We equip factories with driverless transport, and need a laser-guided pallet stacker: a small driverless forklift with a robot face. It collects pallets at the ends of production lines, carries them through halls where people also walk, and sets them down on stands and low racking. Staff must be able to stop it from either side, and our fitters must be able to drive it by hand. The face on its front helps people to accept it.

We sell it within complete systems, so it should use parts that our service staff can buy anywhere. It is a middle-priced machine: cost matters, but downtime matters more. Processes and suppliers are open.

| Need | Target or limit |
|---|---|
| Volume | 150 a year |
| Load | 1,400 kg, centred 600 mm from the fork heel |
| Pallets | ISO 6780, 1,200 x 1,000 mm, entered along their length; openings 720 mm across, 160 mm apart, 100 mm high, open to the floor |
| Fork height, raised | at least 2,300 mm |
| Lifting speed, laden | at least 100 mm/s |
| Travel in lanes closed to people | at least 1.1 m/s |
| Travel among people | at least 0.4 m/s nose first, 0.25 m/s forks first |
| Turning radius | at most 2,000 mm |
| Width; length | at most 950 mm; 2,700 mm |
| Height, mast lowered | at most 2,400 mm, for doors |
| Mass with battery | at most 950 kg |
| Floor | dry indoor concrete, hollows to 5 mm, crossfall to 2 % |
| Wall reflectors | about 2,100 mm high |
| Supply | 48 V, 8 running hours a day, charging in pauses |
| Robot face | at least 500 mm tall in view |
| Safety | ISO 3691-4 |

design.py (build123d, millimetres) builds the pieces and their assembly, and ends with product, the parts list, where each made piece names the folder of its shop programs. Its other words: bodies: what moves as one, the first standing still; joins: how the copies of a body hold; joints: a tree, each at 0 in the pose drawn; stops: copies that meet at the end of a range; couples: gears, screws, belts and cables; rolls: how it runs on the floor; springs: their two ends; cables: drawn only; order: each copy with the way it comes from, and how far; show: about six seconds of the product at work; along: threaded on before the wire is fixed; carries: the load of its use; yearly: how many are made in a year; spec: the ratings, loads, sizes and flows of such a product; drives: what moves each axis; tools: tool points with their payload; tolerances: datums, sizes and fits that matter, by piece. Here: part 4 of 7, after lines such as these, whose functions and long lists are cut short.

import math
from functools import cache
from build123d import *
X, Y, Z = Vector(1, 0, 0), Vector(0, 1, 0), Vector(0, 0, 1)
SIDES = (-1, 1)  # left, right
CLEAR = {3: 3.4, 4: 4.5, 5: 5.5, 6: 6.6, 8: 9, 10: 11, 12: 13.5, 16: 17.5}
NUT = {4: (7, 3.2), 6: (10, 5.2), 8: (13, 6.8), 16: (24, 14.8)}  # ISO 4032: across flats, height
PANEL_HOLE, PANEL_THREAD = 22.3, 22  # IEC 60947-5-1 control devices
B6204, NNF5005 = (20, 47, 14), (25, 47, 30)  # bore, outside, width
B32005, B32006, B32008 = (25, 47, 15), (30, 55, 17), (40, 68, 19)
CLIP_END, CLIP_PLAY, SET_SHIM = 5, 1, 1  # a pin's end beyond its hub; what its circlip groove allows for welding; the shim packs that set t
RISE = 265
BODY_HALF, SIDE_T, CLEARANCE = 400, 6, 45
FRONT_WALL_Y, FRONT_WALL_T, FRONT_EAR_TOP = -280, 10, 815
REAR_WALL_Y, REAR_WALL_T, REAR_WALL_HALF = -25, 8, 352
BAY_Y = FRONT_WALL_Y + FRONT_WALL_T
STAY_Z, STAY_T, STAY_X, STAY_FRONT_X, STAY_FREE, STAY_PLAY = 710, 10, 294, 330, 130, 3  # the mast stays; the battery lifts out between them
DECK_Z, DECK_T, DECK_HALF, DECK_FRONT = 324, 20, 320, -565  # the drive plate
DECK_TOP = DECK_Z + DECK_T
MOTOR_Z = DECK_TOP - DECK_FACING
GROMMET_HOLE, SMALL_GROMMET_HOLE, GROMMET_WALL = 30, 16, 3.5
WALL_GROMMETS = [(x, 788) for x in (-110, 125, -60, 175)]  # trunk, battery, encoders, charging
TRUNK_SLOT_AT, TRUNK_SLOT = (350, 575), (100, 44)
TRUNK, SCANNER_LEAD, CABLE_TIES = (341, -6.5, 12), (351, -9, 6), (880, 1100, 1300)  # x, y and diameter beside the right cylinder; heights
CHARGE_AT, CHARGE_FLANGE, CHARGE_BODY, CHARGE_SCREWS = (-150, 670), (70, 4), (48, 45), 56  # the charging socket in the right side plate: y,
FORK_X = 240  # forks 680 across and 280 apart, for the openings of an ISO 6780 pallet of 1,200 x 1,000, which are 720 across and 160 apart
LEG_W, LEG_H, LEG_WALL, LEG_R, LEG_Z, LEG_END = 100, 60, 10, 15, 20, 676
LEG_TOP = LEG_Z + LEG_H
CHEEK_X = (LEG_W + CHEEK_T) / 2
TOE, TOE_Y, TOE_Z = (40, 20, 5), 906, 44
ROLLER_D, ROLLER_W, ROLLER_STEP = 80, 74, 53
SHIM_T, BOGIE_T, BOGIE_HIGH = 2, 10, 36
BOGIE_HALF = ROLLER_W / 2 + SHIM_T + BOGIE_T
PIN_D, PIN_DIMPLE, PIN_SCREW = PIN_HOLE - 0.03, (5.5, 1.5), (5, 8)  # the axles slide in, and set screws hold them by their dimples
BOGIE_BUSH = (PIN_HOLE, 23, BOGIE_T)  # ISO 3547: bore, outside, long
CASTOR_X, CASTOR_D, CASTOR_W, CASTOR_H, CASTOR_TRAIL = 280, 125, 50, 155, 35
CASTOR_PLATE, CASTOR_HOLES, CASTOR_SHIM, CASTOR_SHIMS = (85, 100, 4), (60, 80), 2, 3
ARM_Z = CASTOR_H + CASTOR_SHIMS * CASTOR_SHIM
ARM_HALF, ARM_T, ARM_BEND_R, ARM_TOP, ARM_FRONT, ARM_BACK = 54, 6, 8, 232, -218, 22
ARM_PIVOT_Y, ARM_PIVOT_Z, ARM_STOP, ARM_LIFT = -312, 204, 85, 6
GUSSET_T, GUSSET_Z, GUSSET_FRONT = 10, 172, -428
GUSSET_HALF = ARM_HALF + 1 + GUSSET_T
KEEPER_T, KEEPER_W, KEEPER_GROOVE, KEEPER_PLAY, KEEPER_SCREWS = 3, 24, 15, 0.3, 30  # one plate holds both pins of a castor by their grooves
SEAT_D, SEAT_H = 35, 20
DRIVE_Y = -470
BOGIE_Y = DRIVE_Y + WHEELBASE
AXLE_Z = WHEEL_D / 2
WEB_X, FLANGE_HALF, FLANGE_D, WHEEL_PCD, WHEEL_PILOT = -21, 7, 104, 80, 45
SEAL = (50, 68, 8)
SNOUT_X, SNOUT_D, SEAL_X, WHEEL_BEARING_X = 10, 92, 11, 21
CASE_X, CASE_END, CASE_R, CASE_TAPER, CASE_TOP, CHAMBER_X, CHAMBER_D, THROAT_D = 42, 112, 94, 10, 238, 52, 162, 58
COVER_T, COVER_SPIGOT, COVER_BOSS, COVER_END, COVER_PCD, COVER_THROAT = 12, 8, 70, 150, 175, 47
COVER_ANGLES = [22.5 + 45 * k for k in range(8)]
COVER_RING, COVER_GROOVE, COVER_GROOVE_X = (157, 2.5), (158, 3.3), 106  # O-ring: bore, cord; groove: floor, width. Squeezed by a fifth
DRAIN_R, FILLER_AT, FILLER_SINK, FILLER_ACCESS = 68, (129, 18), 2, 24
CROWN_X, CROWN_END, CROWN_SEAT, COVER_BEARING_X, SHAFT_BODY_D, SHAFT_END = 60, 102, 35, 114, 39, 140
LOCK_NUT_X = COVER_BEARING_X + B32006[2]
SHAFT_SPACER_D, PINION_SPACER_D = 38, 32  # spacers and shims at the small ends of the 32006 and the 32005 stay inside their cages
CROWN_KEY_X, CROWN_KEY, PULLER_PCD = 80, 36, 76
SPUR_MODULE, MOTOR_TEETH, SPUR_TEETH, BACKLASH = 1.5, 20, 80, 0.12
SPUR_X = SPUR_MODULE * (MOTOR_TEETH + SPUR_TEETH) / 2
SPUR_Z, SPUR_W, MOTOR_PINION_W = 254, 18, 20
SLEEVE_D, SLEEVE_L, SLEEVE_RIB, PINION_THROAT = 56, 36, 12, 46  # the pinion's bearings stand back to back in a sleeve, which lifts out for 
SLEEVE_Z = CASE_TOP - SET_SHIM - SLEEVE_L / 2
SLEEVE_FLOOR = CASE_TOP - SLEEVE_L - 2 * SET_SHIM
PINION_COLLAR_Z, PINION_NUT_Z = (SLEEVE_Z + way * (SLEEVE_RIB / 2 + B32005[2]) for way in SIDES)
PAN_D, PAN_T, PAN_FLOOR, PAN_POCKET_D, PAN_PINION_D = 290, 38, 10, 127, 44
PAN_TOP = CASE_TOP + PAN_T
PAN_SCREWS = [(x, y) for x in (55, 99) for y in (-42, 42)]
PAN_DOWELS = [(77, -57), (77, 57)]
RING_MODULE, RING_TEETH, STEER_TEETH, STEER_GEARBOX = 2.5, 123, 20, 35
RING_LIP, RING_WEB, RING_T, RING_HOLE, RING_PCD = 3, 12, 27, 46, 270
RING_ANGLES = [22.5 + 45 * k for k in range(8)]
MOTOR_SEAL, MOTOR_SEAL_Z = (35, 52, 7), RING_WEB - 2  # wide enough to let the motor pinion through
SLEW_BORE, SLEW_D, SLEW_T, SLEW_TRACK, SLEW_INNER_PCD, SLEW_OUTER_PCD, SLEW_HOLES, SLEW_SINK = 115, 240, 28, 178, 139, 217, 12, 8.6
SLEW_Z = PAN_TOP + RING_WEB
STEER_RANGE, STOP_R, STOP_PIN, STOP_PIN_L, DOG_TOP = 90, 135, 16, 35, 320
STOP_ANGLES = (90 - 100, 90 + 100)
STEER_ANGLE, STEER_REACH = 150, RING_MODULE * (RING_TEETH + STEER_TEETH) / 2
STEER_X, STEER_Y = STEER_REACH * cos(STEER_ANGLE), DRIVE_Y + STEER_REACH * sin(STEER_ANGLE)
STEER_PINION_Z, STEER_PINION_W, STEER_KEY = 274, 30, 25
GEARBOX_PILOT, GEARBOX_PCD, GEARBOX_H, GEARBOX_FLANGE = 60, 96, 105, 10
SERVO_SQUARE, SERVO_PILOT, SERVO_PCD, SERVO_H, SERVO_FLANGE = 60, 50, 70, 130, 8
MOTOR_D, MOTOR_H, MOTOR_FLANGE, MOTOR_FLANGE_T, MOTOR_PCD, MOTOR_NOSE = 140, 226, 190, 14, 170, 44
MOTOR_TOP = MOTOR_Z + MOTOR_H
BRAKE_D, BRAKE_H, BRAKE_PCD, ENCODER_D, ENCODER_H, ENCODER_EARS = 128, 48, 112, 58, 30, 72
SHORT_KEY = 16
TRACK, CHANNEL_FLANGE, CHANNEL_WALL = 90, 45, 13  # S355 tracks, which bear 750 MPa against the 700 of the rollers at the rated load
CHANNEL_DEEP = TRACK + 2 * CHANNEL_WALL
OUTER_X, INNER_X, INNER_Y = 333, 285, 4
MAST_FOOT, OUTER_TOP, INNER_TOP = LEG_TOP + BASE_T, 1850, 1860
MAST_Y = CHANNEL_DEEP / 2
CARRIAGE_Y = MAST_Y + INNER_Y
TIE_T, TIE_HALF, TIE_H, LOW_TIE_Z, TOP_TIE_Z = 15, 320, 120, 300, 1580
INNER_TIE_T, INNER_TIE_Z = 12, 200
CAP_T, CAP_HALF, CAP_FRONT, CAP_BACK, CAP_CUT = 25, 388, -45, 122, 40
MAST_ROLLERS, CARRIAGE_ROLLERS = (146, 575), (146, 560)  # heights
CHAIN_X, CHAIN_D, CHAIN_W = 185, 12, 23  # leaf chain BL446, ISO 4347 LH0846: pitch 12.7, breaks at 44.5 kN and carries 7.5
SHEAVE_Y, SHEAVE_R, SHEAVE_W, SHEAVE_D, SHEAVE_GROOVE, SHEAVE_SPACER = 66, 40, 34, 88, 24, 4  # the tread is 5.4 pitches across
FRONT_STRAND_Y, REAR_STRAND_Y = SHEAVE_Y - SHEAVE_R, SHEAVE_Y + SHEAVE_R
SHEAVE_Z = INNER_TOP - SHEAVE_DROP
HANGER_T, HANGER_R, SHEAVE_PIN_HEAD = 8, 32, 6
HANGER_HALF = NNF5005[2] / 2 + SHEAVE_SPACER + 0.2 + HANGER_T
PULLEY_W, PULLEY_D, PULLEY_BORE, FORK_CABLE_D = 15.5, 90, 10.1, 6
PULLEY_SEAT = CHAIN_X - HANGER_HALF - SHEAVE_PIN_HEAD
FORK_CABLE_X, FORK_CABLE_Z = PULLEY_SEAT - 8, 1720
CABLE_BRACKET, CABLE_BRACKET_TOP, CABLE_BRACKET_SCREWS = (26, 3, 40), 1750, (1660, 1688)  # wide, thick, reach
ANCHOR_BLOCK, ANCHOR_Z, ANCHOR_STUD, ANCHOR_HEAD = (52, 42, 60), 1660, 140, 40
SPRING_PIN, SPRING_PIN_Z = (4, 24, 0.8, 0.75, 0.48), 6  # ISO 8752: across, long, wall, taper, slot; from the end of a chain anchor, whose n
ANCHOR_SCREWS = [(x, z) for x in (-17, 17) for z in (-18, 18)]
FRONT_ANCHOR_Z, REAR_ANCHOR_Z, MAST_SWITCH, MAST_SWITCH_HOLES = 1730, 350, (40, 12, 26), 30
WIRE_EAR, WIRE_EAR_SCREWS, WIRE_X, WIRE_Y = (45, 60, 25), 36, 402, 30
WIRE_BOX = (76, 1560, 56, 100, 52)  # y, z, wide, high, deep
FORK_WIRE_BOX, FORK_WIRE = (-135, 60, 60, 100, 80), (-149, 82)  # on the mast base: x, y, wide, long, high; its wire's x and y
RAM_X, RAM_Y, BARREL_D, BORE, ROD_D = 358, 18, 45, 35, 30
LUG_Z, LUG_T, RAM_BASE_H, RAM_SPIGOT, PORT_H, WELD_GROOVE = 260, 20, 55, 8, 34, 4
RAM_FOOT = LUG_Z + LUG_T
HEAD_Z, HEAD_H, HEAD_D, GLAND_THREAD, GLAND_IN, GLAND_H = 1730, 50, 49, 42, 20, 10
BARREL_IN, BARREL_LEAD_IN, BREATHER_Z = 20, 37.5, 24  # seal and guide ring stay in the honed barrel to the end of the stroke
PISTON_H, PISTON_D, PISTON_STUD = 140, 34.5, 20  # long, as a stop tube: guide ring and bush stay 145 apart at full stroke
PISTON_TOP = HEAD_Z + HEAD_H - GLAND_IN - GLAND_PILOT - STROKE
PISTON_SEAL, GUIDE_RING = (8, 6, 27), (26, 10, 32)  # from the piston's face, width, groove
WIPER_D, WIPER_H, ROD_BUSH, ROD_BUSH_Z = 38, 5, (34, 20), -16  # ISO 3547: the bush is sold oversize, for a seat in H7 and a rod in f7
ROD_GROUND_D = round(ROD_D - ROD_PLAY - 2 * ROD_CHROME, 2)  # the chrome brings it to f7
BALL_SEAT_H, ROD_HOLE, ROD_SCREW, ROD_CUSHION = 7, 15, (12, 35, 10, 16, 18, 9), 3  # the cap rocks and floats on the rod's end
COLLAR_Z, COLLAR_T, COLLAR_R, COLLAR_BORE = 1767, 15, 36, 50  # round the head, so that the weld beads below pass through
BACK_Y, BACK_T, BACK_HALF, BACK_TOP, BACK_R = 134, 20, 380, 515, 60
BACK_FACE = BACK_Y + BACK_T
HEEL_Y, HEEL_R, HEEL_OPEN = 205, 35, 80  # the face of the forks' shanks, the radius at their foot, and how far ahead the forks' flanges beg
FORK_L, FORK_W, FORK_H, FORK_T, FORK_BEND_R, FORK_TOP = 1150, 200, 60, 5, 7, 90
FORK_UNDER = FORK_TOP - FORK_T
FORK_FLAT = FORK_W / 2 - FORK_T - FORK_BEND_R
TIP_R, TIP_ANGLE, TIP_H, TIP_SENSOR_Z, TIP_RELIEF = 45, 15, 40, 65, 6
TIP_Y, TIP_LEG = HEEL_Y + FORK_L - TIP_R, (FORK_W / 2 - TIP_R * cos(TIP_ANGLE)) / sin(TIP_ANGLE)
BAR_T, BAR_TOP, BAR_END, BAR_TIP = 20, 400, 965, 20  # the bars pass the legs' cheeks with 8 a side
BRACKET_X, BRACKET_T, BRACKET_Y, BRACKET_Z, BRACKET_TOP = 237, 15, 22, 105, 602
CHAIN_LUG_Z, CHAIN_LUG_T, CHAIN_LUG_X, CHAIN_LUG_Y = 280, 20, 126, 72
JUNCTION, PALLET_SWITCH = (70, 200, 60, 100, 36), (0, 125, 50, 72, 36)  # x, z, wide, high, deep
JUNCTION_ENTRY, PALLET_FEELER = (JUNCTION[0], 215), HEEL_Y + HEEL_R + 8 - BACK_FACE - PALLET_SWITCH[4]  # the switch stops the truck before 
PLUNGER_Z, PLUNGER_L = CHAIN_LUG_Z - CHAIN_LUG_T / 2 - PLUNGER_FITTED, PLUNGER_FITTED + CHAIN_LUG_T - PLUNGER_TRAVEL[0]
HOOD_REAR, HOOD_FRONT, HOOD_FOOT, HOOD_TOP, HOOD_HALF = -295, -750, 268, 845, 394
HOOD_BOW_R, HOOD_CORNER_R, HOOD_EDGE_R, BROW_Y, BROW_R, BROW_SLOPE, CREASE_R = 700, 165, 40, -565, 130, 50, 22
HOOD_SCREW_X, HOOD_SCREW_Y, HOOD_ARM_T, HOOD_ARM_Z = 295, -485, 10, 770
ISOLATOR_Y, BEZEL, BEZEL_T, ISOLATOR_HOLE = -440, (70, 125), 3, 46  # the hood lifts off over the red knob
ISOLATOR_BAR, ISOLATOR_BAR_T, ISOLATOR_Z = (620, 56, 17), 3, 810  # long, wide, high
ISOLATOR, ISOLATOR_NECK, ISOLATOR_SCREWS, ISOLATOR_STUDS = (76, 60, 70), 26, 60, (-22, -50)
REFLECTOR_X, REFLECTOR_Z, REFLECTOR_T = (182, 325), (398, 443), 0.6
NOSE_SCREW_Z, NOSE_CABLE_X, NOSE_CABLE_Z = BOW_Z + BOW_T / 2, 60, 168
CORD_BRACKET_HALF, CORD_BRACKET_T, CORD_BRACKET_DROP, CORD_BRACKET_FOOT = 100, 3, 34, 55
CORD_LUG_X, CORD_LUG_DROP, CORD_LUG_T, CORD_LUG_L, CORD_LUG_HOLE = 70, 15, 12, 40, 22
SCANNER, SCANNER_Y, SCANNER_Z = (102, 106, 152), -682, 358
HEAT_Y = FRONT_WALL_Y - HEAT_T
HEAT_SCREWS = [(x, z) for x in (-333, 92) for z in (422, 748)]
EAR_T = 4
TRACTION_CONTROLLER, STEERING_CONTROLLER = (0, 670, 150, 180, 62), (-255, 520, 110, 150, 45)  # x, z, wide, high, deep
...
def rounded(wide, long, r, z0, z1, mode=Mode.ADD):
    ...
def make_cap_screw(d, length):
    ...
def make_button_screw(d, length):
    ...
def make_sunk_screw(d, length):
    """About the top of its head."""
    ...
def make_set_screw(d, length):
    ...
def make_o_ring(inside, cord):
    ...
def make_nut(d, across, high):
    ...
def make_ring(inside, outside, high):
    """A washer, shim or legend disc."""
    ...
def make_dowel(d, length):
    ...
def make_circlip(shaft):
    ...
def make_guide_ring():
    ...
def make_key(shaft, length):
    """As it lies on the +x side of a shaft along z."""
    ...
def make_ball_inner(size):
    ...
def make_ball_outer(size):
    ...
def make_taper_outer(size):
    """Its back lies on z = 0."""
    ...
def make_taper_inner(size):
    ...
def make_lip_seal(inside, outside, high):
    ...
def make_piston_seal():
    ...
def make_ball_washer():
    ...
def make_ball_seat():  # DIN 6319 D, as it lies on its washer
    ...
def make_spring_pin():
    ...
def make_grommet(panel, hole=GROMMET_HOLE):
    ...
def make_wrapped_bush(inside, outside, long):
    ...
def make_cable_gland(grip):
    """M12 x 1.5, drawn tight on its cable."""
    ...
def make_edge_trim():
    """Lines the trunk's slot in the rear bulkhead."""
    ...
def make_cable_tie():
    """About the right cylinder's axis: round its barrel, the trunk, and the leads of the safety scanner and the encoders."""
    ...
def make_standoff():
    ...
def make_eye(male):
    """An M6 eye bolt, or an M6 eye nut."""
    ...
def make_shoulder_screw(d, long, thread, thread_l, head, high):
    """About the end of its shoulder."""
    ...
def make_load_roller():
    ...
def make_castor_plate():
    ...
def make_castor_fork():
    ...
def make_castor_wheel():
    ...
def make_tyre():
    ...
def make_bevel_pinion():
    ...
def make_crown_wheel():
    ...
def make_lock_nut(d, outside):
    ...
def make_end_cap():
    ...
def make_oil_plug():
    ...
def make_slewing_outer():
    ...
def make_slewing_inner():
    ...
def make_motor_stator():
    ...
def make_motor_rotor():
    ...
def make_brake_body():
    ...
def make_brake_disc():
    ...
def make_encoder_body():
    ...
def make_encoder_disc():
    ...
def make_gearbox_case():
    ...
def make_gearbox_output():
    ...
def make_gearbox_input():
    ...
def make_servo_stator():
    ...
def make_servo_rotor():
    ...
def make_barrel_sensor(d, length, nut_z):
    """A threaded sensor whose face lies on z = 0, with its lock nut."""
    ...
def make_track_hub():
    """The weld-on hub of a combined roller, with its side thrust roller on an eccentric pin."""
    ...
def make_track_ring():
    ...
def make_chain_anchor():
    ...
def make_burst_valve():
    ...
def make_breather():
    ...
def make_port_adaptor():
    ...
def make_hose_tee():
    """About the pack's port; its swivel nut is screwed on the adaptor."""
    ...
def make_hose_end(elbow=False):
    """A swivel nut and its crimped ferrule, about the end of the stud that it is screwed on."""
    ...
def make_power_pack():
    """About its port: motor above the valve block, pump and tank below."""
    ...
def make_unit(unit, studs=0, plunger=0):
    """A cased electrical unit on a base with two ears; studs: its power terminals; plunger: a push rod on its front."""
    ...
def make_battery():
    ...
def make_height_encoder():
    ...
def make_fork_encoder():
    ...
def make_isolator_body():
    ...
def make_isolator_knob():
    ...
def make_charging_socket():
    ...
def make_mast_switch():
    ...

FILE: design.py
@cache
def make_scanner_window():
    with BuildPart() as window:
        revolve(section((0, 82), (86, 82), (86, 90), (74, 94), (92, 132), (94, 132), (94, 146, 2), (40, 146), (38, SCANNER[2]), (0, SCANNER[2])), Axis.Z)
    return window.part


@cache
def make_navigation_base():
    with BuildPart() as base:
        rounded(*NAV[:2], 35, 0, 22)
        with PolarLocations(NAV_SCREWS_PCD / 2, 4, 45):
            bore(6, 0, 12)
    return base.part


@cache
def make_navigation_body():
    with BuildPart() as body:
        rounded(*NAV[:2], 35, 22, 136)
    return body.part


@cache
def make_navigation_head():
    with BuildPart() as head:
        rounded(*NAV[:2], 35, 136, 160)
        fillet(head.edges().group_by(Axis.Z)[-1], 8)
        revolve(section((0, 160), (96, 160), (92, 172), (62, 176), (60, NAV[2] - 6, 8), (0, NAV[2] - 4)), Axis.Z)
    return head.part


def device_shank(d=PANEL_THREAD, deep=45):
    """The thread and the contact block behind a panel."""
    boss(d, -16, 0)
    boss(d - 1.5, -deep, -16)


@cache
def make_push_button():
    with BuildPart() as button:
        revolve(section((0, 0), (29, 0), (29, 10, 1.5), (23, 10), (23, 13, 1), (0, 13)), Axis.Z)
        device_shank()
    return button.part


@cache
def make_selector_switch():
    with BuildPart() as switch:
        add(make_push_button())
        rounded(7, 26, 3, 13, 28)
    return switch.part


@cache
def make_dome_lamp(d, high, r):
    with BuildPart() as lamp:
        boss(d, 0, high)
        fillet(lamp.edges().group_by(Axis.Z)[-1], r)
        device_shank(deep=25)
    return lamp.part


@cache
def make_stop_body():
    with BuildPart() as stop:
        revolve(section((0, 0), (29.5, 0), (29.5, 11, 1), (18, 11), (18, 20), (0, 20)), Axis.Z)
        device_shank()
    return stop.part


@cache
def make_stop_head():
    with BuildPart() as head:
        boss(40, 20, 36)
        fillet(head.edges().group_by(Axis.Z)[-1], 8)
    return head.part


@cache
def make_legend_plate():
    with BuildPart() as legend:
        block(-15, 15, -15, 28, 0, LEGEND_T)
        Hole(PANEL_HOLE / 2)
    return legend.part


@cache
def make_service_socket():
    with BuildPart() as socket:
        revolve(section((0, 0), (19, 0), (19, 14, 2), (0, 14)), Axis.Z)
        device_shank(SOCKET_D, 22)
    return socket.part


@cache
def make_lock_body():
    with BuildPart() as lock:
        revolve(section((0, -16), (LOCK_D, -16), (LOCK_D, 0), (24, 0), (24, 5, 2), (0, 5)), Axis.Z)
        block(-1, 1, -5, 5, 1, 5, Mode.SUBTRACT)
    return lock.part


@cache
def make_lock_cam():
    with BuildPart() as cam:
        block(-9, 35, -8, 8, -19, -16)
        block(29, 35, -8, 8, -16, -SKIN_T)
    return cam.part


@cache
def make_instrument(bezel, cut, window, deep):
    """A panel instrument: its bezel in front of the panel, its case behind."""
    with BuildPart() as case:
        rounded(*bezel, 4, 0, 8)
        chamfer(case.edges().group_by(Axis.Z)[-1], 2)
        rounded(*cut, 2, -deep, 0)
        rounded(*window, 2, 5, 8, Mode.SUBTRACT)
    return case.part


@cache
def make_pane(window):
    with BuildPart() as pane:
        rounded(*window, 2, 5, 7)
    return pane.part


@cache
def make_clamp_frame(cut):
    with BuildPart() as frame:
        rounded(cut[0] + 10, cut[1] + 10, 3, -SKIN_T - 6, -SKIN_T)
        rounded(*cut, 2, -SKIN_T - 6, -SKIN_T, Mode.SUBTRACT)
    return frame.part


@cache
def make_aerial():
    with BuildPart() as aerial:
        revolve(section((0, -AERIAL_STUD), (AERIAL_D, -AERIAL_STUD), (AERIAL_D, 0), (13, 0), (12, 25), (8, 92, 2), (0, 92)), Axis.Z)
    return aerial.part


@cache
def make_rail():
    with BuildPart() as rail:
        extrude(outline(both_halves([(13, 0), (13, 6.5), (17.5, 6.5), (17.5, 7.5), (12, 7.5), (12, 1)]), Plane.YZ), amount=RAIL_HALF, both=True)
        with Locations(*[(x, 0) for x in RAIL_SCREWS]):
            Hole(CLEAR[4] / 2)
    return rail.part


@cache
def make_rail_module(module):
    x, wide, high, deep = module
    with BuildPart() as case:
        rounded(wide, high, 3, 4, deep)
        block(-wide, wide, -13, 13, 4, 7.5, Mode.SUBTRACT)
        block(-wide, wide, -17.5, 17.5, 6.5, 7.5, Mode.SUBTRACT)
        for way in SIDES:
            block(4 - wide / 2, wide / 2 - 4, way * (high / 2 - 16), way * (high / 2 - 4), deep, deep + 10)  # plug-in terminals
    return case.part


@cache
def make_station_case():
    wide, high, deep = STATION
    with BuildPart() as case:
        rounded(wide, high, 6, 0, deep - STATION_WALL)
        rounded(wide - 2 * STATION_WALL, high - 2 * STATION_WALL, 3, STATION_WALL, deep, Mode.SUBTRACT)
        with Locations(*[(POST_AT[0] - STATION_X, z - STATION_Z) for z in POST_SCREWS]):
            Hole(CLEAR[4] / 2)
        with Locations((POST_AT[0] - STATION_X, sum(POST_SCREWS) / 2 - STATION_Z)):
            Hole(SMALL_GROMMET_HOLE / 2)
        with Locations(*[at(-wide / 2, STRAP_Z + way * STRAP_SCREWS[1] / 2 - STATION_Z, STRAP_SCREWS[0] / 2, -X) for way in SIDES]):
            bore(CLEAR[4], 0, -STATION_WALL)
    return case.part


@cache
def make_station_lid():
    wide, high, deep = STATION
    with BuildPart() as lid:
        rounded(wide, high, 6, deep - STATION_WALL, deep)
        with Locations(*[(0, z - STATION_Z) for z in STATION_BUTTONS]):
            Hole(PANEL_HOLE / 2)
    return lid.part


@cache
def make_pendant():
    wide, deep, high = PENDANT
    with BuildPart() as pendant:
        block(-wide / 2, wide / 2, -deep, 0, 0, high)
        fillet(pendant.edges().filter_by(Axis.X) + pendant.edges().filter_by(Axis.Z), 6)
        block(-14, 6, -5, 0, 10, GUARD_SCREWS[2] - PENDANT_Z + 10, Mode.SUBTRACT)
        with Locations(at(0, -deep, high / 2, -Y)):
            with GridLocations(26, 38, 2, 3):
                boss(16, 0, 3)
    return pendant.part


@cache
def make_reflector(side):
    """Reflective film on a pillar of the hood."""
    outside, hood = hood_body(-REFLECTOR_T), hood_body(0)
    with BuildPart() as film:
        block(side * REFLECTOR_X[0], side * REFLECTOR_X[1], HOOD_FRONT, BROW_Y, *REFLECTOR_Z)
        add(outside, mode=Mode.INTERSECT)
        add(hood, mode=Mode.SUBTRACT)
    return film.part


# ---------------------------------------------------------------- places

MAST, CARRIAGE, DRIVE = Pos(Z=RISE), Pos(Z=2 * RISE), Pos(Y=DRIVE_Y)
AXLE = at(0, DRIVE_Y, AXLE_Z, X)
SPUR = Pos(SPUR_X, DRIVE_Y) * Rot(Z=180 / SPUR_TEETH)
STEER = Pos(STEER_X, STEER_Y, MOTOR_Z)
STEER_MESH = Rot(Z=STEER_ANGLE + 180 + (180 + STEER_ANGLE * RING_TEETH) / STEER_TEETH)
MOTOR = at(0, DRIVE_Y, MOTOR_Z)
BOGIES = [at(side * FORK_X, BOGIE_Y, ROLLER_D / 2, X) for side in SIDES]
ROLLERS = [bogie * Pos(X=way * ROLLER_STEP) for bogie in BOGIES for way in SIDES]
BOGIE_PLATE_X, IN_DIMPLE = BOGIE_HALF - BOGIE_T / 2, at(0, PIN_DIMPLE[1] - PIN_D / 2 - PIN_SCREW[1], 0, -Y)
CASTORS = [at(side * CASTOR_X, DRIVE_Y, CASTOR_H) for side in SIDES]
CASTOR_PINS = [at(side * CASTOR_X, y, ARM_PIVOT_Z, X * side) for side in SIDES for y in (ARM_PIVOT_Y, ARM_PIVOT_Y - ARM_STOP)]
CASTOR_BOLTS = [castor * Pos(u * CASTOR_HOLES[0] / 2, v * CASTOR_HOLES[1] / 2) for castor in CASTORS for u in SIDES for v in SIDES]
KEEPERS = [at(side * (CASTOR_X - GUSSET_HALF), ARM_PIVOT_Y - ARM_STOP / 2, ARM_PIVOT_Z, X * -side) for side in SIDES]
RAMS = [at(side * RAM_X, RAM_Y, 0) for side in SIDES]
PISTONS = [MAST * ram * Pos(Z=PISTON_TOP - PISTON_H) for ram in RAMS]
MAST_HUBS = [MAST * at(side * INNER_X, MAST_Y, z, X * side) for side in SIDES for z in MAST_ROLLERS]

CARRIAGE_HUBS = [CARRIAGE * at(side * BRACKET_X, CARRIAGE_Y, z, X * side) for side in SIDES for z in CARRIAGE_ROLLERS]
SHEAVES = [MAST * at(side * CHAIN_X, SHEAVE_Y, SHEAVE_Z, X * side) for side in SIDES]
PULLEY = MAST * at(PULLEY_SEAT, SHEAVE_Y, SHEAVE_Z, -X)
PLUNGER, CABLE_GRIP = CARRIAGE * at(FORK_CABLE_X, REAR_STRAND_Y, PLUNGER_Z), at(FORK_CABLE_X, FRONT_STRAND_Y, CABLE_BRACKET_TOP)
FRONT_ANCHORS = [at(side * CHAIN_X, FRONT_STRAND_Y, 0) for side in SIDES]
REAR_ANCHORS = [CARRIAGE * at(side * CHAIN_X, REAR_STRAND_Y, 0) for side in SIDES]
ANCHORS = [*(a * Pos(Z=FRONT_ANCHOR_Z) for a in FRONT_ANCHORS), *(a * Pos(Z=REAR_ANCHOR_Z) for a in REAR_ANCHORS)]
ANCHOR_SEATS = [*(a * Pos(Z=ANCHOR_Z - ANCHOR_BLOCK[2] / 2) for a in FRONT_ANCHORS), *(a * Pos(Z=CHAIN_LUG_Z - CHAIN_LUG_T / 2) for a in REAR_ANCHORS)]
PINION_BEARINGS = [SPUR * at(0, 0, SLEEVE_Z + way * SLEEVE_RIB / 2, Z * way) for way in SIDES]
ROD_ENDS = [MAST * ram * Pos(Z=INNER_TOP - BALL_SEAT_H) for ram in RAMS]
PORTS = [ram * at(0, 2.5 - BARREL_D / 2, RAM_FOOT + PORT_H, -Y) for ram in RAMS]
TEE_ARMS = [at(PACK_X + side * PACK_TEE[1], FRONT_WALL_Y + PACK_TEE[0], PACK_Z, X * side) for side in SIDES]
HOSE_ENDS = [TEE_ARMS[0], *(port * Pos(Z=BURST_VALVE_L) for port in PORTS)]
FORK_ENCODER = at(*FORK_WIRE_BOX[:2], MAST_FOOT)
ISOLATOR_PLACE, CHARGE_PLACE, BOARD_PLACE = at(0, ISOLATOR_Y, ISOLATOR_Z), on_side(*CHARGE_AT), at(BOARD_AT[0], HEAT_Y, BOARD_AT[1], -Y)
MAST_SWITCHES = [at(0, -TIE_T / 2, LOW_TIE_Z + TIE_H), at(0, -TIE_T / 2, TOP_TIE_Z, -Z)]
BUMPER_SWITCHES = [on_nose(0) * at(side * NOSE_CABLE_X, -CORD_BRACKET_DROP - CORD_BRACKET_T, CORD_BRACKET_FOOT - 20, -Y) for side in (-1, 0, 1)]
BOARD_POSTS = [BOARD_PLACE * Pos(u, v) for u, v in BOARD_HOLES]
BUTTONS = [at(BUTTON_X, BOX_FRONT, BUTTON_Z - k * BUTTON_STEP, -Y) for k in range(4)]
SIDE_LAMPS = [at(side * BOX_HALF, SIDE_DEVICE_Y, SIDE_LAMP_Z, X * side) for side in SIDES]
STATION_PLACE = at(STATION_X, STATION_Y, STATION_Z, -Y)
STATION_DEVICES = [STATION_PLACE * Pos(0, z - STATION_Z, STATION[2]) for z in STATION_BUTTONS]
STOP_PANELS = [at(-BOX_HALF, SIDE_DEVICE_Y, SIDE_STOP_Z, -X), STATION_DEVICES[2]]
STOPS = [panel * Pos(Z=LEGEND_T) for panel in STOP_PANELS]
STRAP_PLACE, SOUNDER_PLACE = at(POST_LEFT, STATION_Y, STRAP_Z, -X), at(*SOUNDER_AT, BOX_Z, -Z)
LOCKS = [at(x, BOX_FRONT, LOCK_Z, -Y, X * -side) for side, x in zip(SIDES, LOCK_X)]
CONDUIT_GLANDS = [at(*CONDUIT_AT, BOX_TOP), at(GUARD_CABLE_AT[0], GUARD_Y, GUARD_CABLE_AT[1], -Y)]
SCREEN_PLACE, BEACON = at(SCREEN_AT[0], BOX_FRONT, SCREEN_AT[1], -Y), at(*BEACON_AT, BOX_TOP)
PANEL_BACKS = [*(p * Pos(Z=-SKIN_T) for p in (*BUTTONS, *SIDE_LAMPS, STOP_PANELS[0])), *(p * Pos(Z=-STATION_WALL) for p in STATION_DEVICES), *(p * Pos(Z=-BOX_T) for p in (BEACON, SOUNDER_PLACE))]


def circle(pcd, angles, z):
    return [Pos(*polar(pcd / 2, a), z) for a in angles]


def grid(long, wide, z):
    return [Pos(u * long / 2, v * wide / 2, z) for u in SIDES for v in SIDES]


def on_wall(unit, y, way=-Y):
    return at(unit[0], y, unit[1], way)


def ear_screws(units, y, way=-Y):
    return [at(x, y, z, way) * Pos(Z=EAR_T) for unit in units for x, z in ears(unit)]


CORNERS = range(45, 360, 90)


if __name__ == "__main__":
    assembly = Compound(children=[
        Pos(X=-BODY_HALF) * make_side_plate_left(),  # Left side plate-1
        Pos(X=BODY_HALF) * make_side_plate_right(),  # Right side plate-1
        Pos(Y=FRONT_WALL_Y) * make_front_bulkhead(),  # Front bulkhead-1
        Pos(Y=REAR_WALL_Y) * make_rear_bulkhead(),  # Rear bulkhead-1
        Pos(Z=LEG_TOP) * make_battery_floor(),  # Battery floor-1
        Pos(Z=LEG_TOP) * make_mast_base(),  # Mast base-1
        DRIVE * Pos(Z=DECK_TOP) * make_drive_plate(),  # Drive plate-1
        *[Pos(X=side * CASTOR_X + way * (ARM_HALF + 1 + GUSSET_T / 2)) * make_gusset() for side in SIDES for way in SIDES],  # Gusset
        Location() * make_bow(),  # Bow-1
        *[Pos(X=side * CORD_LUG_X) * make_cord_lug() for side in SIDES],  # Cord lug
        *[Pos(X=side * HOOD_SCREW_X) * make_hood_arm() for side in SIDES],  # Hood arm
        *[Pos(side * FORK_X, BAY_Y, LEG_Z + LEG_H / 2) * make_leg() for side in SIDES],  # Leg
        *[Pos(side * FORK_X + way * CHEEK_X, BOGIE_Y, ROLLER_D / 2) * make_leg_cheek() for side in SIDES for way in SIDES],  # Leg cheek
        *[Pos(side * FORK_X, TOE_Y, TOE_Z) * make_leg_toe() for side in SIDES],  # Leg toe

        *[Pos(side * FORK_X + way * BOGIE_PLATE_X, BOGIE_Y, ROLLER_D / 2) * make_bogie_plate() for side in SIDES for way in SIDES],  # Bogie plate
        *[bogie * Pos(Z=way * BOGIE_PLATE_X) * make_wrapped_bush(*BOGIE_BUSH) for bogie in BOGIES for way in SIDES],  # Bogie bush
        *[bogie * make_bogie_pin() for bogie in BOGIES],  # Bogie pin
        *[bogie * Pos(Z=way * CHEEK_X) * IN_DIMPLE * make_set_screw(*PIN_SCREW) for bogie in BOGIES for way in SIDES],  # Bogie pin screw
        *[roller * make_roller_pin() for roller in ROLLERS],  # Roller pin
        *[roller * Pos(Z=way * BOGIE_PLATE_X) * IN_DIMPLE * make_set_screw(*PIN_SCREW) for roller in ROLLERS for way in SIDES],  # Roller pin screw
        *[roller * make_load_roller() for roller in ROLLERS],  # Load roller
        *[roller * Pos(Z=z) * make_ball_outer(B6204) for roller in ROLLERS for z in (-ROLLER_W / 2, ROLLER_W / 2 - B6204[2])],  # Roller bearing outer ring
        *[roller * Pos(Z=z) * make_ball_inner(B6204) for roller in ROLLERS for z in (-ROLLER_W / 2, ROLLER_W / 2 - B6204[2])],  # Roller bearing inner ring
        *[roller * Pos(Z=z) * make_ring(20.1, 28, SHIM_T) for roller in ROLLERS for z in (-ROLLER_W / 2 - SHIM_T, ROLLER_W / 2)],  # Roller shim
        *[roller * Pos(Z=B6204[2] - ROLLER_W / 2) * make_ring(20.1, 26, ROLLER_W - 2 * B6204[2]) for roller in ROLLERS],  # Roller spacer

        *[Pos(side * CASTOR_X, ARM_PIVOT_Y, ARM_PIVOT_Z) * make_castor_arm() for side in SIDES],  # Castor arm
        *[Pos(side * CASTOR_X, DRIVE_Y, z) * make_spring_seat() for z in (ARM_Z + ARM_T, DECK_Z - SEAT_H) for side in SIDES],  # Spring seat
        *[castor * Pos(Z=ARM_Z + ARM_T - CASTOR_H) * make_castor_spring() for castor in CASTORS],  # Castor spring
        *[pin * make_castor_pin() for pin in CASTOR_PINS],  # Castor pin
        *[keeper * make_pin_keeper() for keeper in KEEPERS],  # Pin keeper
        *[keeper * Pos(way * KEEPER_SCREWS / 2, 0, KEEPER_T) * make_cap_screw(6, 12) for keeper in KEEPERS for way in SIDES],  # Keeper screw
        *[castor * Pos(Z=k * CASTOR_SHIM) * make_castor_shim() for castor in CASTORS for k in range(CASTOR_SHIMS)],  # Castor shim
        *[castor * make_castor_plate() for castor in CASTORS],  # Castor plate
        *[castor * make_castor_fork() for castor in CASTORS],  # Castor fork
        *[castor * at(0, -CASTOR_TRAIL, CASTOR_D / 2 - CASTOR_H, X) * make_castor_wheel() for castor in CASTORS],  # Castor wheel
        *[bolt * Pos(Z=ARM_Z + ARM_T - CASTOR_H) * make_cap_screw(8, 25) for bolt in CASTOR_BOLTS],  # Castor screw
        *[bolt * Pos(Z=-CASTOR_PLATE[2] - NUT[8][1]) * make_nut(8, *NUT[8]) for bolt in CASTOR_BOLTS],  # Castor nut

        Pos(0, DRIVE_Y, AXLE_Z) * make_gear_case(),  # Gear case-1
        AXLE * make_gear_cover(),  # Gear cover-1
        *[AXLE * place * make_cap_screw(6, 25) for place in circle(COVER_PCD, COVER_ANGLES, CASE_END + COVER_T)],  # Gear cover screw
        AXLE * Pos(Z=COVER_GROOVE_X + COVER_GROOVE[1] / 2) * make_o_ring(*COVER_RING),  # Gear cover O-ring-1
        AXLE * Pos(0, -DRAIN_R, CASE_END + COVER_T) * make_oil_plug(),  # Drain plug-1
        AXLE * Pos(Z=COVER_END) * make_end_cap(),  # End cap-1
        AXLE * Pos(Z=SEAL_X) * make_lip_seal(*SEAL),  # Wheel shaft seal-1
        AXLE * at(0, 0, WHEEL_BEARING_X + B32008[2], -Z) * make_taper_outer(B32008),  # Wheel bearing outer ring-1
        AXLE * at(0, 0, WHEEL_BEARING_X + B32008[2], -Z) * make_taper_inner(B32008),  # Wheel bearing inner ring-1
        AXLE * Pos(Z=COVER_BEARING_X) * make_taper_outer(B32006),  # Cover bearing outer ring-1
        AXLE * Pos(Z=COVER_BEARING_X) * make_taper_inner(B32006),  # Cover bearing inner ring-1
        AXLE * make_wheel_shaft(),  # Wheel shaft-1
        AXLE * Pos(Z=CROWN_KEY_X) * make_key(CROWN_SEAT, CROWN_KEY),  # Crown wheel key-1
        AXLE * make_crown_wheel(),  # Crown wheel-1
        AXLE * Pos(Z=CROWN_X - SET_SHIM) * make_ring(35.1, 45, SET_SHIM),  # Crown wheel shim-1
        AXLE * Pos(Z=CROWN_END) * make_ring(30.1, SHAFT_SPACER_D, COVER_BEARING_X - SET_SHIM - CROWN_END),  # Wheel shaft spacer-1
        AXLE * Pos(Z=COVER_BEARING_X - SET_SHIM) * make_ring(30.1, SHAFT_SPACER_D, SET_SHIM),  # Wheel shaft shim-1
        AXLE * Pos(Z=LOCK_NUT_X) * make_lock_nut(30, 45),  # Wheel shaft nut-1
        AXLE * make_wheel_hub(),  # Wheel hub-1
        AXLE * make_tyre(),  # Drive tyre-1
        *[AXLE * place * Rot(X=180) * make_cap_screw(10, 25) for place in circle(WHEEL_PCD, range(0, 360, 60), WEB_X)],  # Wheel bolt
        SPUR * Pos(Z=AXLE_Z) * make_bevel_pinion(),  # Bevel pinion-1
        SPUR * Pos(Z=SLEEVE_Z) * make_pinion_sleeve(),  # Pinion sleeve-1
        *[SPUR * Pos(Z=z) * make_ring(45.1, 55, SET_SHIM) for z in (SLEEVE_FLOOR, CASE_TOP - SET_SHIM)],  # Sleeve shim
        SPUR * Pos(Z=SLEEVE_Z - SLEEVE_RIB / 2) * make_ring(25.1, PINION_SPACER_D, SLEEVE_RIB - SET_SHIM),  # Pinion spacer-1
        SPUR * Pos(Z=SLEEVE_Z + SLEEVE_RIB / 2 - SET_SHIM) * make_ring(25.1, PINION_SPACER_D, SET_SHIM),  # Pinion shim-1
        *[place * make_taper_outer(B32005) for place in PINION_BEARINGS],  # Pinion bearing outer ring
        *[place * make_taper_inner(B32005) for place in PINION_BEARINGS],  # Pinion bearing inner ring
        SPUR * Pos(Z=PINION_NUT_Z) * make_lock_nut(25, 38),  # Pinion nut-1
        SPUR * Pos(Z=SPUR_Z + SPUR_W / 2) * make_key(20, SHORT_KEY),  # Spur wheel key-1
        SPUR * Pos(Z=SPUR_Z) * make_spur_wheel(),  # Spur wheel-1
        SPUR * Pos(Z=SPUR_Z + SPUR_W + 0.05) * make_circlip(20),  # Spur wheel circlip-1
        *[DRIVE * Pos(x, y, CASE_TOP - 12) * make_dowel(8, 20) for x, y in PAN_DOWELS],  # Pan dowel
        DRIVE * Pos(Z=PAN_TOP) * make_gear_pan(),  # Gear pan-1
        *[DRIVE * Pos(x, y, CASE_TOP + PAN_FLOOR) * make_sunk_screw(10, 30) for x, y in PAN_SCREWS],  # Pan screw
        DRIVE * Pos(Z=PAN_TOP) * make_steering_ring(),  # Steering ring-1
        DRIVE * at(0, 0, PAN_TOP + MOTOR_SEAL_Z, -Z) * make_lip_seal(*MOTOR_SEAL),  # Motor shaft seal-1
        DRIVE * Pos(*FILLER_AT, PAN_TOP + RING_T - FILLER_SINK) * make_oil_plug(),  # Filler plug-1
        *[DRIVE * place * make_cap_screw(8, 35) for place in circle(RING_PCD, RING_ANGLES, PAN_TOP + RING_T - 9)],  # Ring screw
        *[DRIVE * Pos(*polar(STOP_R, a), z) * make_dowel(STOP_PIN, STOP_PIN_L) for a, z in ((90, DOG_TOP - STOP_PIN_L), *((a, DOG_TOP - 12) for a in STOP_ANGLES))],  # Steering stop pin
        DRIVE * Pos(Z=SLEW_Z) * make_slewing_outer(),  # Slewing bearing outer ring-1
        DRIVE * Pos(Z=SLEW_Z) * make_slewing_inner(),  # Slewing bearing inner ring-1
        *[DRIVE * place * make_cap_screw(8, 30) for place in circle(SLEW_OUTER_PCD, range(0, 360, 30), SLEW_Z + SLEW_T - SLEW_SINK)],  # Outer ring screw
        DRIVE * Pos(Z=SLEW_Z + SLEW_T) * make_slewing_spacer(),  # Slewing spacer-1
        *[MOTOR * place * make_cap_screw(8, 40) for place in circle(SLEW_INNER_PCD, range(0, 360, 30), -9)],  # Inner ring screw
        MOTOR * make_motor_stator(),  # Traction motor stator-1
        MOTOR * make_motor_rotor(),  # Traction motor rotor-1
        *[MOTOR * place * make_cap_screw(8, 30) for place in circle(MOTOR_PCD, CORNERS, MOTOR_FLANGE_T)],  # Motor screw
        DRIVE * Pos(Z=SPUR_Z + SPUR_W / 2) * make_key(14, SHORT_KEY),  # Motor pinion key-1
        DRIVE * Pos(Z=SPUR_Z - 1) * make_motor_pinion(),  # Motor pinion-1
        DRIVE * Pos(Z=SPUR_Z - 2.05) * make_circlip(14),  # Motor pinion circlip-1
        DRIVE * Pos(Z=MOTOR_TOP + 13) * make_key(20, SHORT_KEY),  # Brake key-1
        DRIVE * Pos(Z=MOTOR_TOP) * make_brake_body(),  # Brake body-1
        DRIVE * Pos(Z=MOTOR_TOP) * make_brake_disc(),  # Brake disc-1
        *[DRIVE * place * make_cap_screw(6, 60) for place in circle(BRAKE_PCD, (90, 210, 330), MOTOR_TOP + BRAKE_H)],  # Brake screw
        DRIVE * Pos(Z=MOTOR_TOP + BRAKE_H) * make_encoder_body(),  # Traction encoder body-1
        DRIVE * Pos(Z=MOTOR_TOP + BRAKE_H) * make_encoder_disc(),  # Traction encoder disc-1
        *[DRIVE * place * make_cap_screw(4, 10) for place in circle(ENCODER_EARS, (0, 180), MOTOR_TOP + BRAKE_H + 3)],  # Encoder screw
        STEER * make_gearbox_case(),  # Steering gearbox case-1
        STEER * STEER_MESH * make_gearbox_output(),  # Steering gearbox output-1
        STEER * make_gearbox_input(),  # Steering gearbox input-1
        *[STEER * place * make_cap_screw(6, 25) for place in circle(GEARBOX_PCD, CORNERS, GEARBOX_FLANGE)],  # Gearbox screw
        STEER * STEER_MESH * Pos(Z=STEER_PINION_Z + STEER_PINION_W / 2 - MOTOR_Z) * make_key(20, STEER_KEY),  # Steering pinion key-1
        STEER * STEER_MESH * Pos(Z=STEER_PINION_Z - MOTOR_Z) * make_steering_pinion(),  # Steering pinion-1
        STEER * Pos(Z=STEER_PINION_Z - MOTOR_Z - 1.25) * make_circlip(20),  # Steering pinion circlip-1
        STEER * Pos(Z=GEARBOX_H) * make_servo_stator(),  # Steering servo stator-1
        STEER * Pos(Z=GEARBOX_H) * make_servo_rotor(),  # Steering servo rotor-1
        STEER * Pos(Z=GEARBOX_H - 17) * make_key(14, SHORT_KEY),  # Servo key-1
        *[STEER * place * make_cap_screw(5, 16) for place in circle(SERVO_PCD, CORNERS, GEARBOX_H + SERVO_FLANGE)],  # Servo screw
        DRIVE * Pos(0, STOP_R, DOG_TOP + 2) * make_barrel_sensor(12, 55, DECK_TOP - DOG_TOP - 2),  # Steering zero switch-1

        Pos(-OUTER_X, MAST_Y, MAST_FOOT) * make_outer_upright_left(),  # Left outer upright-1
        Pos(OUTER_X, MAST_Y, MAST_FOOT) * make_outer_upright_right(),  # Right outer upright-1
        *[Pos(side * (OUTER_X - CHANNEL_FLANGE / 2), CHANNEL_DEEP, OUTER_TOP) * make_upright_doubler() for side in SIDES],  # Upright doubler
        *[Pos(Z=STAY_Z + STAY_T / 2) * Rot(Y=turn) * make_mast_stay() for turn in (180, 0)],  # Mast stay
        Pos(Z=LOW_TIE_Z) * make_lower_tie(),  # Lower tie-1
        Pos(Z=TOP_TIE_Z) * make_top_tie(),  # Top tie-1
        *[at(side * GUARD_SCREW_X, 0, z, -Y) * make_guard_boss() for side in SIDES for z in GUARD_SCREWS],  # Guard boss
        *[ram * place * make_cylinder_lug() for ram, place in zip(RAMS, (Pos(Z=RAM_FOOT) * Rot(Y=180), Pos(Z=LUG_Z)))],  # Cylinder lug
        *[ram * Pos(Z=COLLAR_Z) * Rot(Z=turn) * make_cylinder_collar() for ram, turn in zip(RAMS, (180, 0))],  # Cylinder collar
        *[ram * at(side * (HEAD_D / 2 + 20), 0, COLLAR_Z, X * side) * make_set_screw(8, 20) for side, ram in zip(SIDES, RAMS)],  # Collar screw
        *[ram * at(side * COLLAR_R, 0, COLLAR_Z, X * side) * make_nut(8, NUT[8][0], 4) for side, ram in zip(SIDES, RAMS)],  # Collar nut
        *[Pos(side * CHAIN_X, 0, ANCHOR_Z) * make_anchor_block() for side in SIDES],  # Anchor block
        *[at(side * CHAIN_X + x, ANCHOR_BLOCK[1], ANCHOR_Z + z, Y) * make_cap_screw(10, 55) for side in SIDES for x, z in ANCHOR_SCREWS],  # Anchor block screw
        *[place * make_chain_anchor() for place in ANCHORS],  # Chain anchor
        *[place * make_nut(16, *NUT[16]) for place in (*(a * Pos(Z=ANCHOR_Z + ANCHOR_BLOCK[2] / 2) for a in FRONT_ANCHORS), *(a * Pos(Z=CHAIN_LUG_Z + CHAIN_LUG_T / 2) for a in REAR_ANCHORS))],  # Upper anchor nut
        *[place * Pos(Z=-NUT[16][1]) * make_nut(16, *NUT[16]) for place in ANCHOR_SEATS],  # Lower anchor nut
        *[place * Pos(Z=-2 * NUT[16][1]) * make_nut(16, *NUT[16]) for place in ANCHOR_SEATS],  # Anchor lock nut
        *[place * at(0, SPRING_PIN[1] / 2, SPRING_PIN_Z - ANCHOR_STUD, Y) * make_spring_pin() for place in ANCHORS],  # Anchor cross pin
        Pos(FORK_CABLE_X, 0, CABLE_BRACKET_TOP) * make_cable_bracket(),  # Cable bracket-1
        *[at(FORK_CABLE_X, CABLE_BRACKET[1], z, Y) * make_cap_screw(5, 12) for z in CABLE_BRACKET_SCREWS],  # Cable bracket screw
        at(FORK_CABLE_X, 0, FORK_CABLE_Z, Y) * make_grommet(CABLE_BRACKET[1], SMALL_GROMMET_HOLE),  # Bracket grommet-1
        CABLE_GRIP * make_cable_gland(FORK_CABLE_D),  # Bracket gland-1
        CABLE_GRIP * Pos(Z=-CABLE_BRACKET[1] - 2.8) * make_nut(12, 15, 2.8),  # Bracket gland nut-1
        *[place * make_mast_switch() for place in MAST_SWITCHES],  # Mast switch
        *[place * Pos(way * MAST_SWITCH_HOLES / 2, 0, MAST_SWITCH[2]) * make_cap_screw(4, 35) for place in MAST_SWITCHES for way in SIDES],  # Mast switch screw
        at(OUTER_X, *WIRE_BOX[:2], X) * make_height_encoder(),  # Height encoder-1
        *[at(OUTER_X + EAR_T, y, z, X) * make_cap_screw(5, 12) for y, z in ears(WIRE_BOX)],  # Height encoder screw
        FORK_ENCODER * make_fork_encoder(),  # Fork height encoder-1
        *[at(x, y, MAST_FOOT + EAR_T) * make_cap_screw(5, 12) for x, y in ears(FORK_WIRE_BOX)],  # Fork encoder screw

        *[ram * Pos(Z=RAM_FOOT) * make_cylinder_base() for ram in RAMS],  # Cylinder base
        *[ram * Pos(Z=RAM_FOOT + RAM_BASE_H) * make_cylinder_barrel() for ram in RAMS],  # Cylinder barrel
        *[ram * Pos(Z=HEAD_Z) * make_cylinder_head() for ram in RAMS],  # Cylinder head
        *[ram * at(0, HEAD_D / 2, HEAD_Z + BREATHER_Z, Y) * make_breather() for ram in RAMS],  # Cylinder breather
        *[ram * Pos(Z=HEAD_Z + HEAD_H) * make_cylinder_gland() for ram in RAMS],  # Cylinder gland
        *[ram * Pos(Z=HEAD_Z + HEAD_H + ROD_BUSH_Z + ROD_BUSH[1] / 2) * make_wrapped_bush(ROD_D, *ROD_BUSH) for ram in RAMS],  # Rod bush
        *[ram * at(0, 0, HEAD_Z + HEAD_H + GLAND_H - WIPER_H) * make_lip_seal(ROD_GROUND_D, WIPER_D, WIPER_H) for ram in RAMS],  # Rod wiper
        *[ram * at(0, 0, LUG_Z, -Z) * make_cap_screw(12, 35) for ram in RAMS],  # Cylinder screw
        *[port * make_burst_valve() for port in PORTS],  # Hose burst valve
        *[piston * make_piston() for piston in PISTONS],  # Piston
        *[piston * Pos(Z=PISTON_SEAL[0]) * make_piston_seal() for piston in PISTONS],  # Piston seal
        *[piston * Pos(Z=GUIDE_RING[0]) * make_guide_ring() for piston in PISTONS],  # Piston guide ring
        *[piston * Pos(Z=PISTON_H) * make_piston_rod() for piston in PISTONS],  # Piston rod
        *[end * make_ball_washer() for end in ROD_ENDS],  # Ball washer
        *[end * make_ball_seat() for end in ROD_ENDS],  # Ball seat
        *[end * Pos(Z=BALL_SEAT_H + CAP_T) * make_ring(ROD_SCREW[0] + 0.5, 24, ROD_CUSHION) for end in ROD_ENDS],  # Rod cushion
        *[end * make_shoulder_screw(*ROD_SCREW) for end in ROD_ENDS],  # Rod screw

        MAST * Pos(-INNER_X, CARRIAGE_Y, MAST_FOOT) * make_inner_upright_left(),  # Left inner upright-1
        MAST * Pos(INNER_X, CARRIAGE_Y, MAST_FOOT) * make_inner_upright_right(),  # Right inner upright-1
        MAST * Pos(0, INNER_Y, INNER_TIE_Z) * make_inner_tie(),  # Inner tie-1
        MAST * Pos(Z=INNER_TOP) * make_mast_cap(),  # Mast cap-1
        *[MAST * Pos(side * CHAIN_X + way * (HANGER_HALF - HANGER_T / 2), SHEAVE_Y, SHEAVE_Z) * make_sheave_hanger() for side in SIDES for way in SIDES],  # Sheave hanger

        *[hub * make_track_hub() for hub in MAST_HUBS],  # Mast roller hub
        *[hub * make_track_ring() for hub in MAST_HUBS],  # Mast roller
        *[sheave * make_sheave() for sheave in SHEAVES],  # Chain sheave
        *[sheave * Pos(Z=-NNF5005[2] / 2) * make_ball_outer(NNF5005) for sheave in SHEAVES],  # Sheave bearing outer ring
        *[sheave * Pos(Z=-NNF5005[2] / 2) * make_ball_inner(NNF5005) for sheave in SHEAVES],  # Sheave bearing inner ring
        *[sheave * at(0, 0, way * NNF5005[2] / 2, Z * way) * make_ring(25.1, 32, SHEAVE_SPACER) for sheave in SHEAVES for way in SIDES],  # Sheave shim
        *[sheave * Pos(Z=-HANGER_HALF) * make_sheave_pin() for sheave in SHEAVES],  # Sheave pin
        *[sheave * Pos(Z=HANGER_HALF + CLIP_PLAY + 0.05) * make_circlip(25) for sheave in SHEAVES],  # Sheave circlip
        PULLEY * Pos(Z=8) * make_cable_pulley(),  # Cable pulley-1
        PULLEY * make_shoulder_screw(10, 16, 8, 13, 16, 7),  # Pulley screw-1
        MAST * Pos(CAP_HALF, WIRE_Y, INNER_TOP) * make_wire_ear(),  # Wire ear-1
        *[MAST * at(CAP_HALF + WIRE_EAR[0] - 15, WIRE_Y + way * WIRE_EAR_SCREWS / 2, INNER_TOP + CAP_T / 2, X) * make_cap_screw(6, 40) for way in SIDES],  # Wire ear screw
        MAST * at(WIRE_X, WIRE_Y, INNER_TOP, -Z) * make_eye(True),  # Wire eye-1

        CARRIAGE * Pos(Y=BACK_Y) * make_carriage_plate(),  # Carriage plate-1
        *[CARRIAGE * Pos(X=side * (BRACKET_X - BRACKET_T / 2)) * make_roller_bracket() for side in SIDES],  # Roller bracket
        *[CARRIAGE * Pos(Z=CHAIN_LUG_Z) * Rot(Y=turn) * make_chain_lug() for turn in (180, 0)],  # Chain lug
        *[CARRIAGE * Pos(X=side * FORK_X + way * (FORK_FLAT - BAR_T / 2)) * make_fork_bar() for side in SIDES for way in SIDES],  # Fork bar
        *[CARRIAGE * Pos(side * FORK_X, HEEL_Y, FORK_TOP) * make_fork() for side in SIDES],  # Fork
        *[CARRIAGE * Pos(side * FORK_X, TIP_Y, FORK_UNDER) * make_fork_tip() for side in SIDES],  # Fork tip
        *[hub * make_track_hub() for hub in CARRIAGE_HUBS],  # Carriage roller hub
        *[hub * make_track_ring() for hub in CARRIAGE_HUBS],  # Carriage roller
        *[CARRIAGE * at(side * FORK_X, TIP_Y + TIP_R - 1, TIP_SENSOR_Z, -Y) * make_barrel_sensor(18, 50, FORK_T + 1.3) for side in SIDES],  # Fork tip sensor
        CARRIAGE * on_wall(JUNCTION, BACK_FACE, Y) * make_unit(JUNCTION),  # Junction box-1
        PLUNGER * make_cable_plunger(),  # Cable plunger-1
        PLUNGER * make_plunger_spring(),  # Plunger spring-1
        PLUNGER * Pos(Z=PLUNGER_L) * make_ring(12.1, 22, 1),  # Plunger washer-1
        PLUNGER * Pos(Z=PLUNGER_L + 1) * make_cable_gland(FORK_CABLE_D),  # Fork cable gland-1
        CARRIAGE * at(*FORK_WIRE, CHAIN_LUG_Z - CHAIN_LUG_T / 2, -Z) * make_eye(True),  # Fork wire eye-1
        CARRIAGE * on_wall(PALLET_SWITCH, BACK_FACE, Y) * make_unit(PALLET_SWITCH, 0, PALLET_FEELER),  # Pallet switch-1
        *[CARRIAGE * place * make_cap_screw(5, 12) for place in ear_screws((JUNCTION, PALLET_SWITCH), BACK_FACE, Y)],  # Carriage unit screw

        Pos(PACK_X, FRONT_WALL_Y, PACK_Z) * make_power_pack(),  # Power pack-1
        *[at(PACK_X + side * PACK_SCREWS / 2, BAY_Y, PACK_Z, Y) * make_cap_screw(10, 25) for side in SIDES],  # Power pack screw
        at(PACK_X, FRONT_WALL_Y, PACK_Z, Y) * make_port_adaptor(),  # Port adaptor-1
        at(PACK_X, FRONT_WALL_Y, PACK_Z, Y) * make_hose_tee(),  # Hose tee-1
        *[place * make_hose_end() for place in HOSE_ENDS],  # Hose end
        TEE_ARMS[1] * make_hose_end(True),  # Hose elbow-1
        Pos(Y=FRONT_WALL_Y) * make_heat_plate(),  # Heat plate-1
        *[at(x, HEAT_Y, z, -Y) * make_cap_screw(8, 16) for x, z in HEAT_SCREWS],  # Heat plate screw
        on_wall(TRACTION_CONTROLLER, HEAT_Y) * make_unit(TRACTION_CONTROLLER, 5),  # Traction controller-1
        on_wall(STEERING_CONTROLLER, HEAT_Y) * make_unit(STEERING_CONTROLLER, 2),  # Steering controller-1
        on_wall(CONVERTER, HEAT_Y) * make_unit(CONVERTER, 4),  # Converter-1
        on_wall(HORN, HEAT_Y) * make_unit(HORN),  # Horn-1
        on_wall(FUSE, HEAT_Y) * make_unit(FUSE, 2),  # Main fuse-1
        on_wall(CONTROL_FUSE, HEAT_Y) * make_unit(CONTROL_FUSE, 2),  # Control fuse-1
        on_wall(STEERING_FUSE, HEAT_Y) * make_unit(STEERING_FUSE, 2),  # Steering fuse-1
        on_wall(PRECHARGE, HEAT_Y) * make_unit(PRECHARGE, 2),  # Precharge relay-1
        on_wall(MAIN_CONTACTOR, HEAT_Y) * make_unit(MAIN_CONTACTOR, 2),  # Main contactor-1
        on_wall(PUMP_CONTACTOR, HEAT_Y) * make_unit(PUMP_CONTACTOR, 2),  # Pump contactor-1
        *[place * make_cap_screw(5, 10) for place in ear_screws(ON_HEAT_PLATE, HEAT_Y)],  # Unit screw
        *[post * make_standoff() for post in BOARD_POSTS],  # Board standoff
        BOARD_PLACE * Pos(Z=STANDOFF_H) * make_output_board(),  # Output board-1
        *[post * Pos(Z=STANDOFF_H + BOARD[2]) * make_cap_screw(3, 6) for post in BOARD_POSTS],  # Board screw
        BOARD_PLACE * make_board_cover(),  # Board cover-1
        *[BOARD_PLACE * place * make_cap_screw(4, 10) for place in grid(*BOARD_COVER_SCREWS, BOARD_COVER_EARS[1])],  # Board cover screw
        ISOLATOR_PLACE * make_isolator_bar(),  # Isolator bar-1
        *[ISOLATOR_PLACE * Pos(side * HOOD_SCREW_X, 0, ISOLATOR_BAR_T) * make_cap_screw(6, 12) for side in SIDES],  # Isolator bar screw
        ISOLATOR_PLACE * make_isolator_body(),  # Isolator-1
        ISOLATOR_PLACE * Pos(Z=ISOLATOR_BAR_T) * make_ring(ISOLATOR_NECK, 42, 33),  # Isolator collar-1
        ISOLATOR_PLACE * make_isolator_knob(),  # Isolator knob-1
        *[ISOLATOR_PLACE * Pos(side * ISOLATOR_SCREWS / 2, 0, ISOLATOR_BAR_T) * make_cap_screw(5, 10) for side in SIDES],  # Isolator screw
        CHARGE_PLACE * make_charging_socket(),  # Charging socket-1
        *[CHARGE_PLACE * place * make_button_screw(5, 10) for place in grid(CHARGE_SCREWS, CHARGE_SCREWS, CHARGE_FLANGE[1])],  # Charging socket screw
        *[at(x, FRONT_WALL_Y, z, Y) * make_grommet(FRONT_WALL_T) for x, z in WALL_GROMMETS],  # Wall grommet
        at(TRUNK_SLOT_AT[0], REAR_WALL_Y, TRUNK_SLOT_AT[1], Y) * make_edge_trim(),  # Edge trim-1
        *[RAMS[1] * Pos(Z=z) * make_cable_tie() for z in CABLE_TIES],  # Cable tie
        Pos(0, BATTERY_Y, BATTERY_Z) * make_battery(),  # Battery-1
        *[Pos(u * BATTERY_SCREW_X, BATTERY_Y + v * BATTERY_SCREW_Y, BATTERY_Z + BATTERY_FOOT) * make_cap_screw(8, 16) for u in SIDES for v in SIDES],  # Battery screw
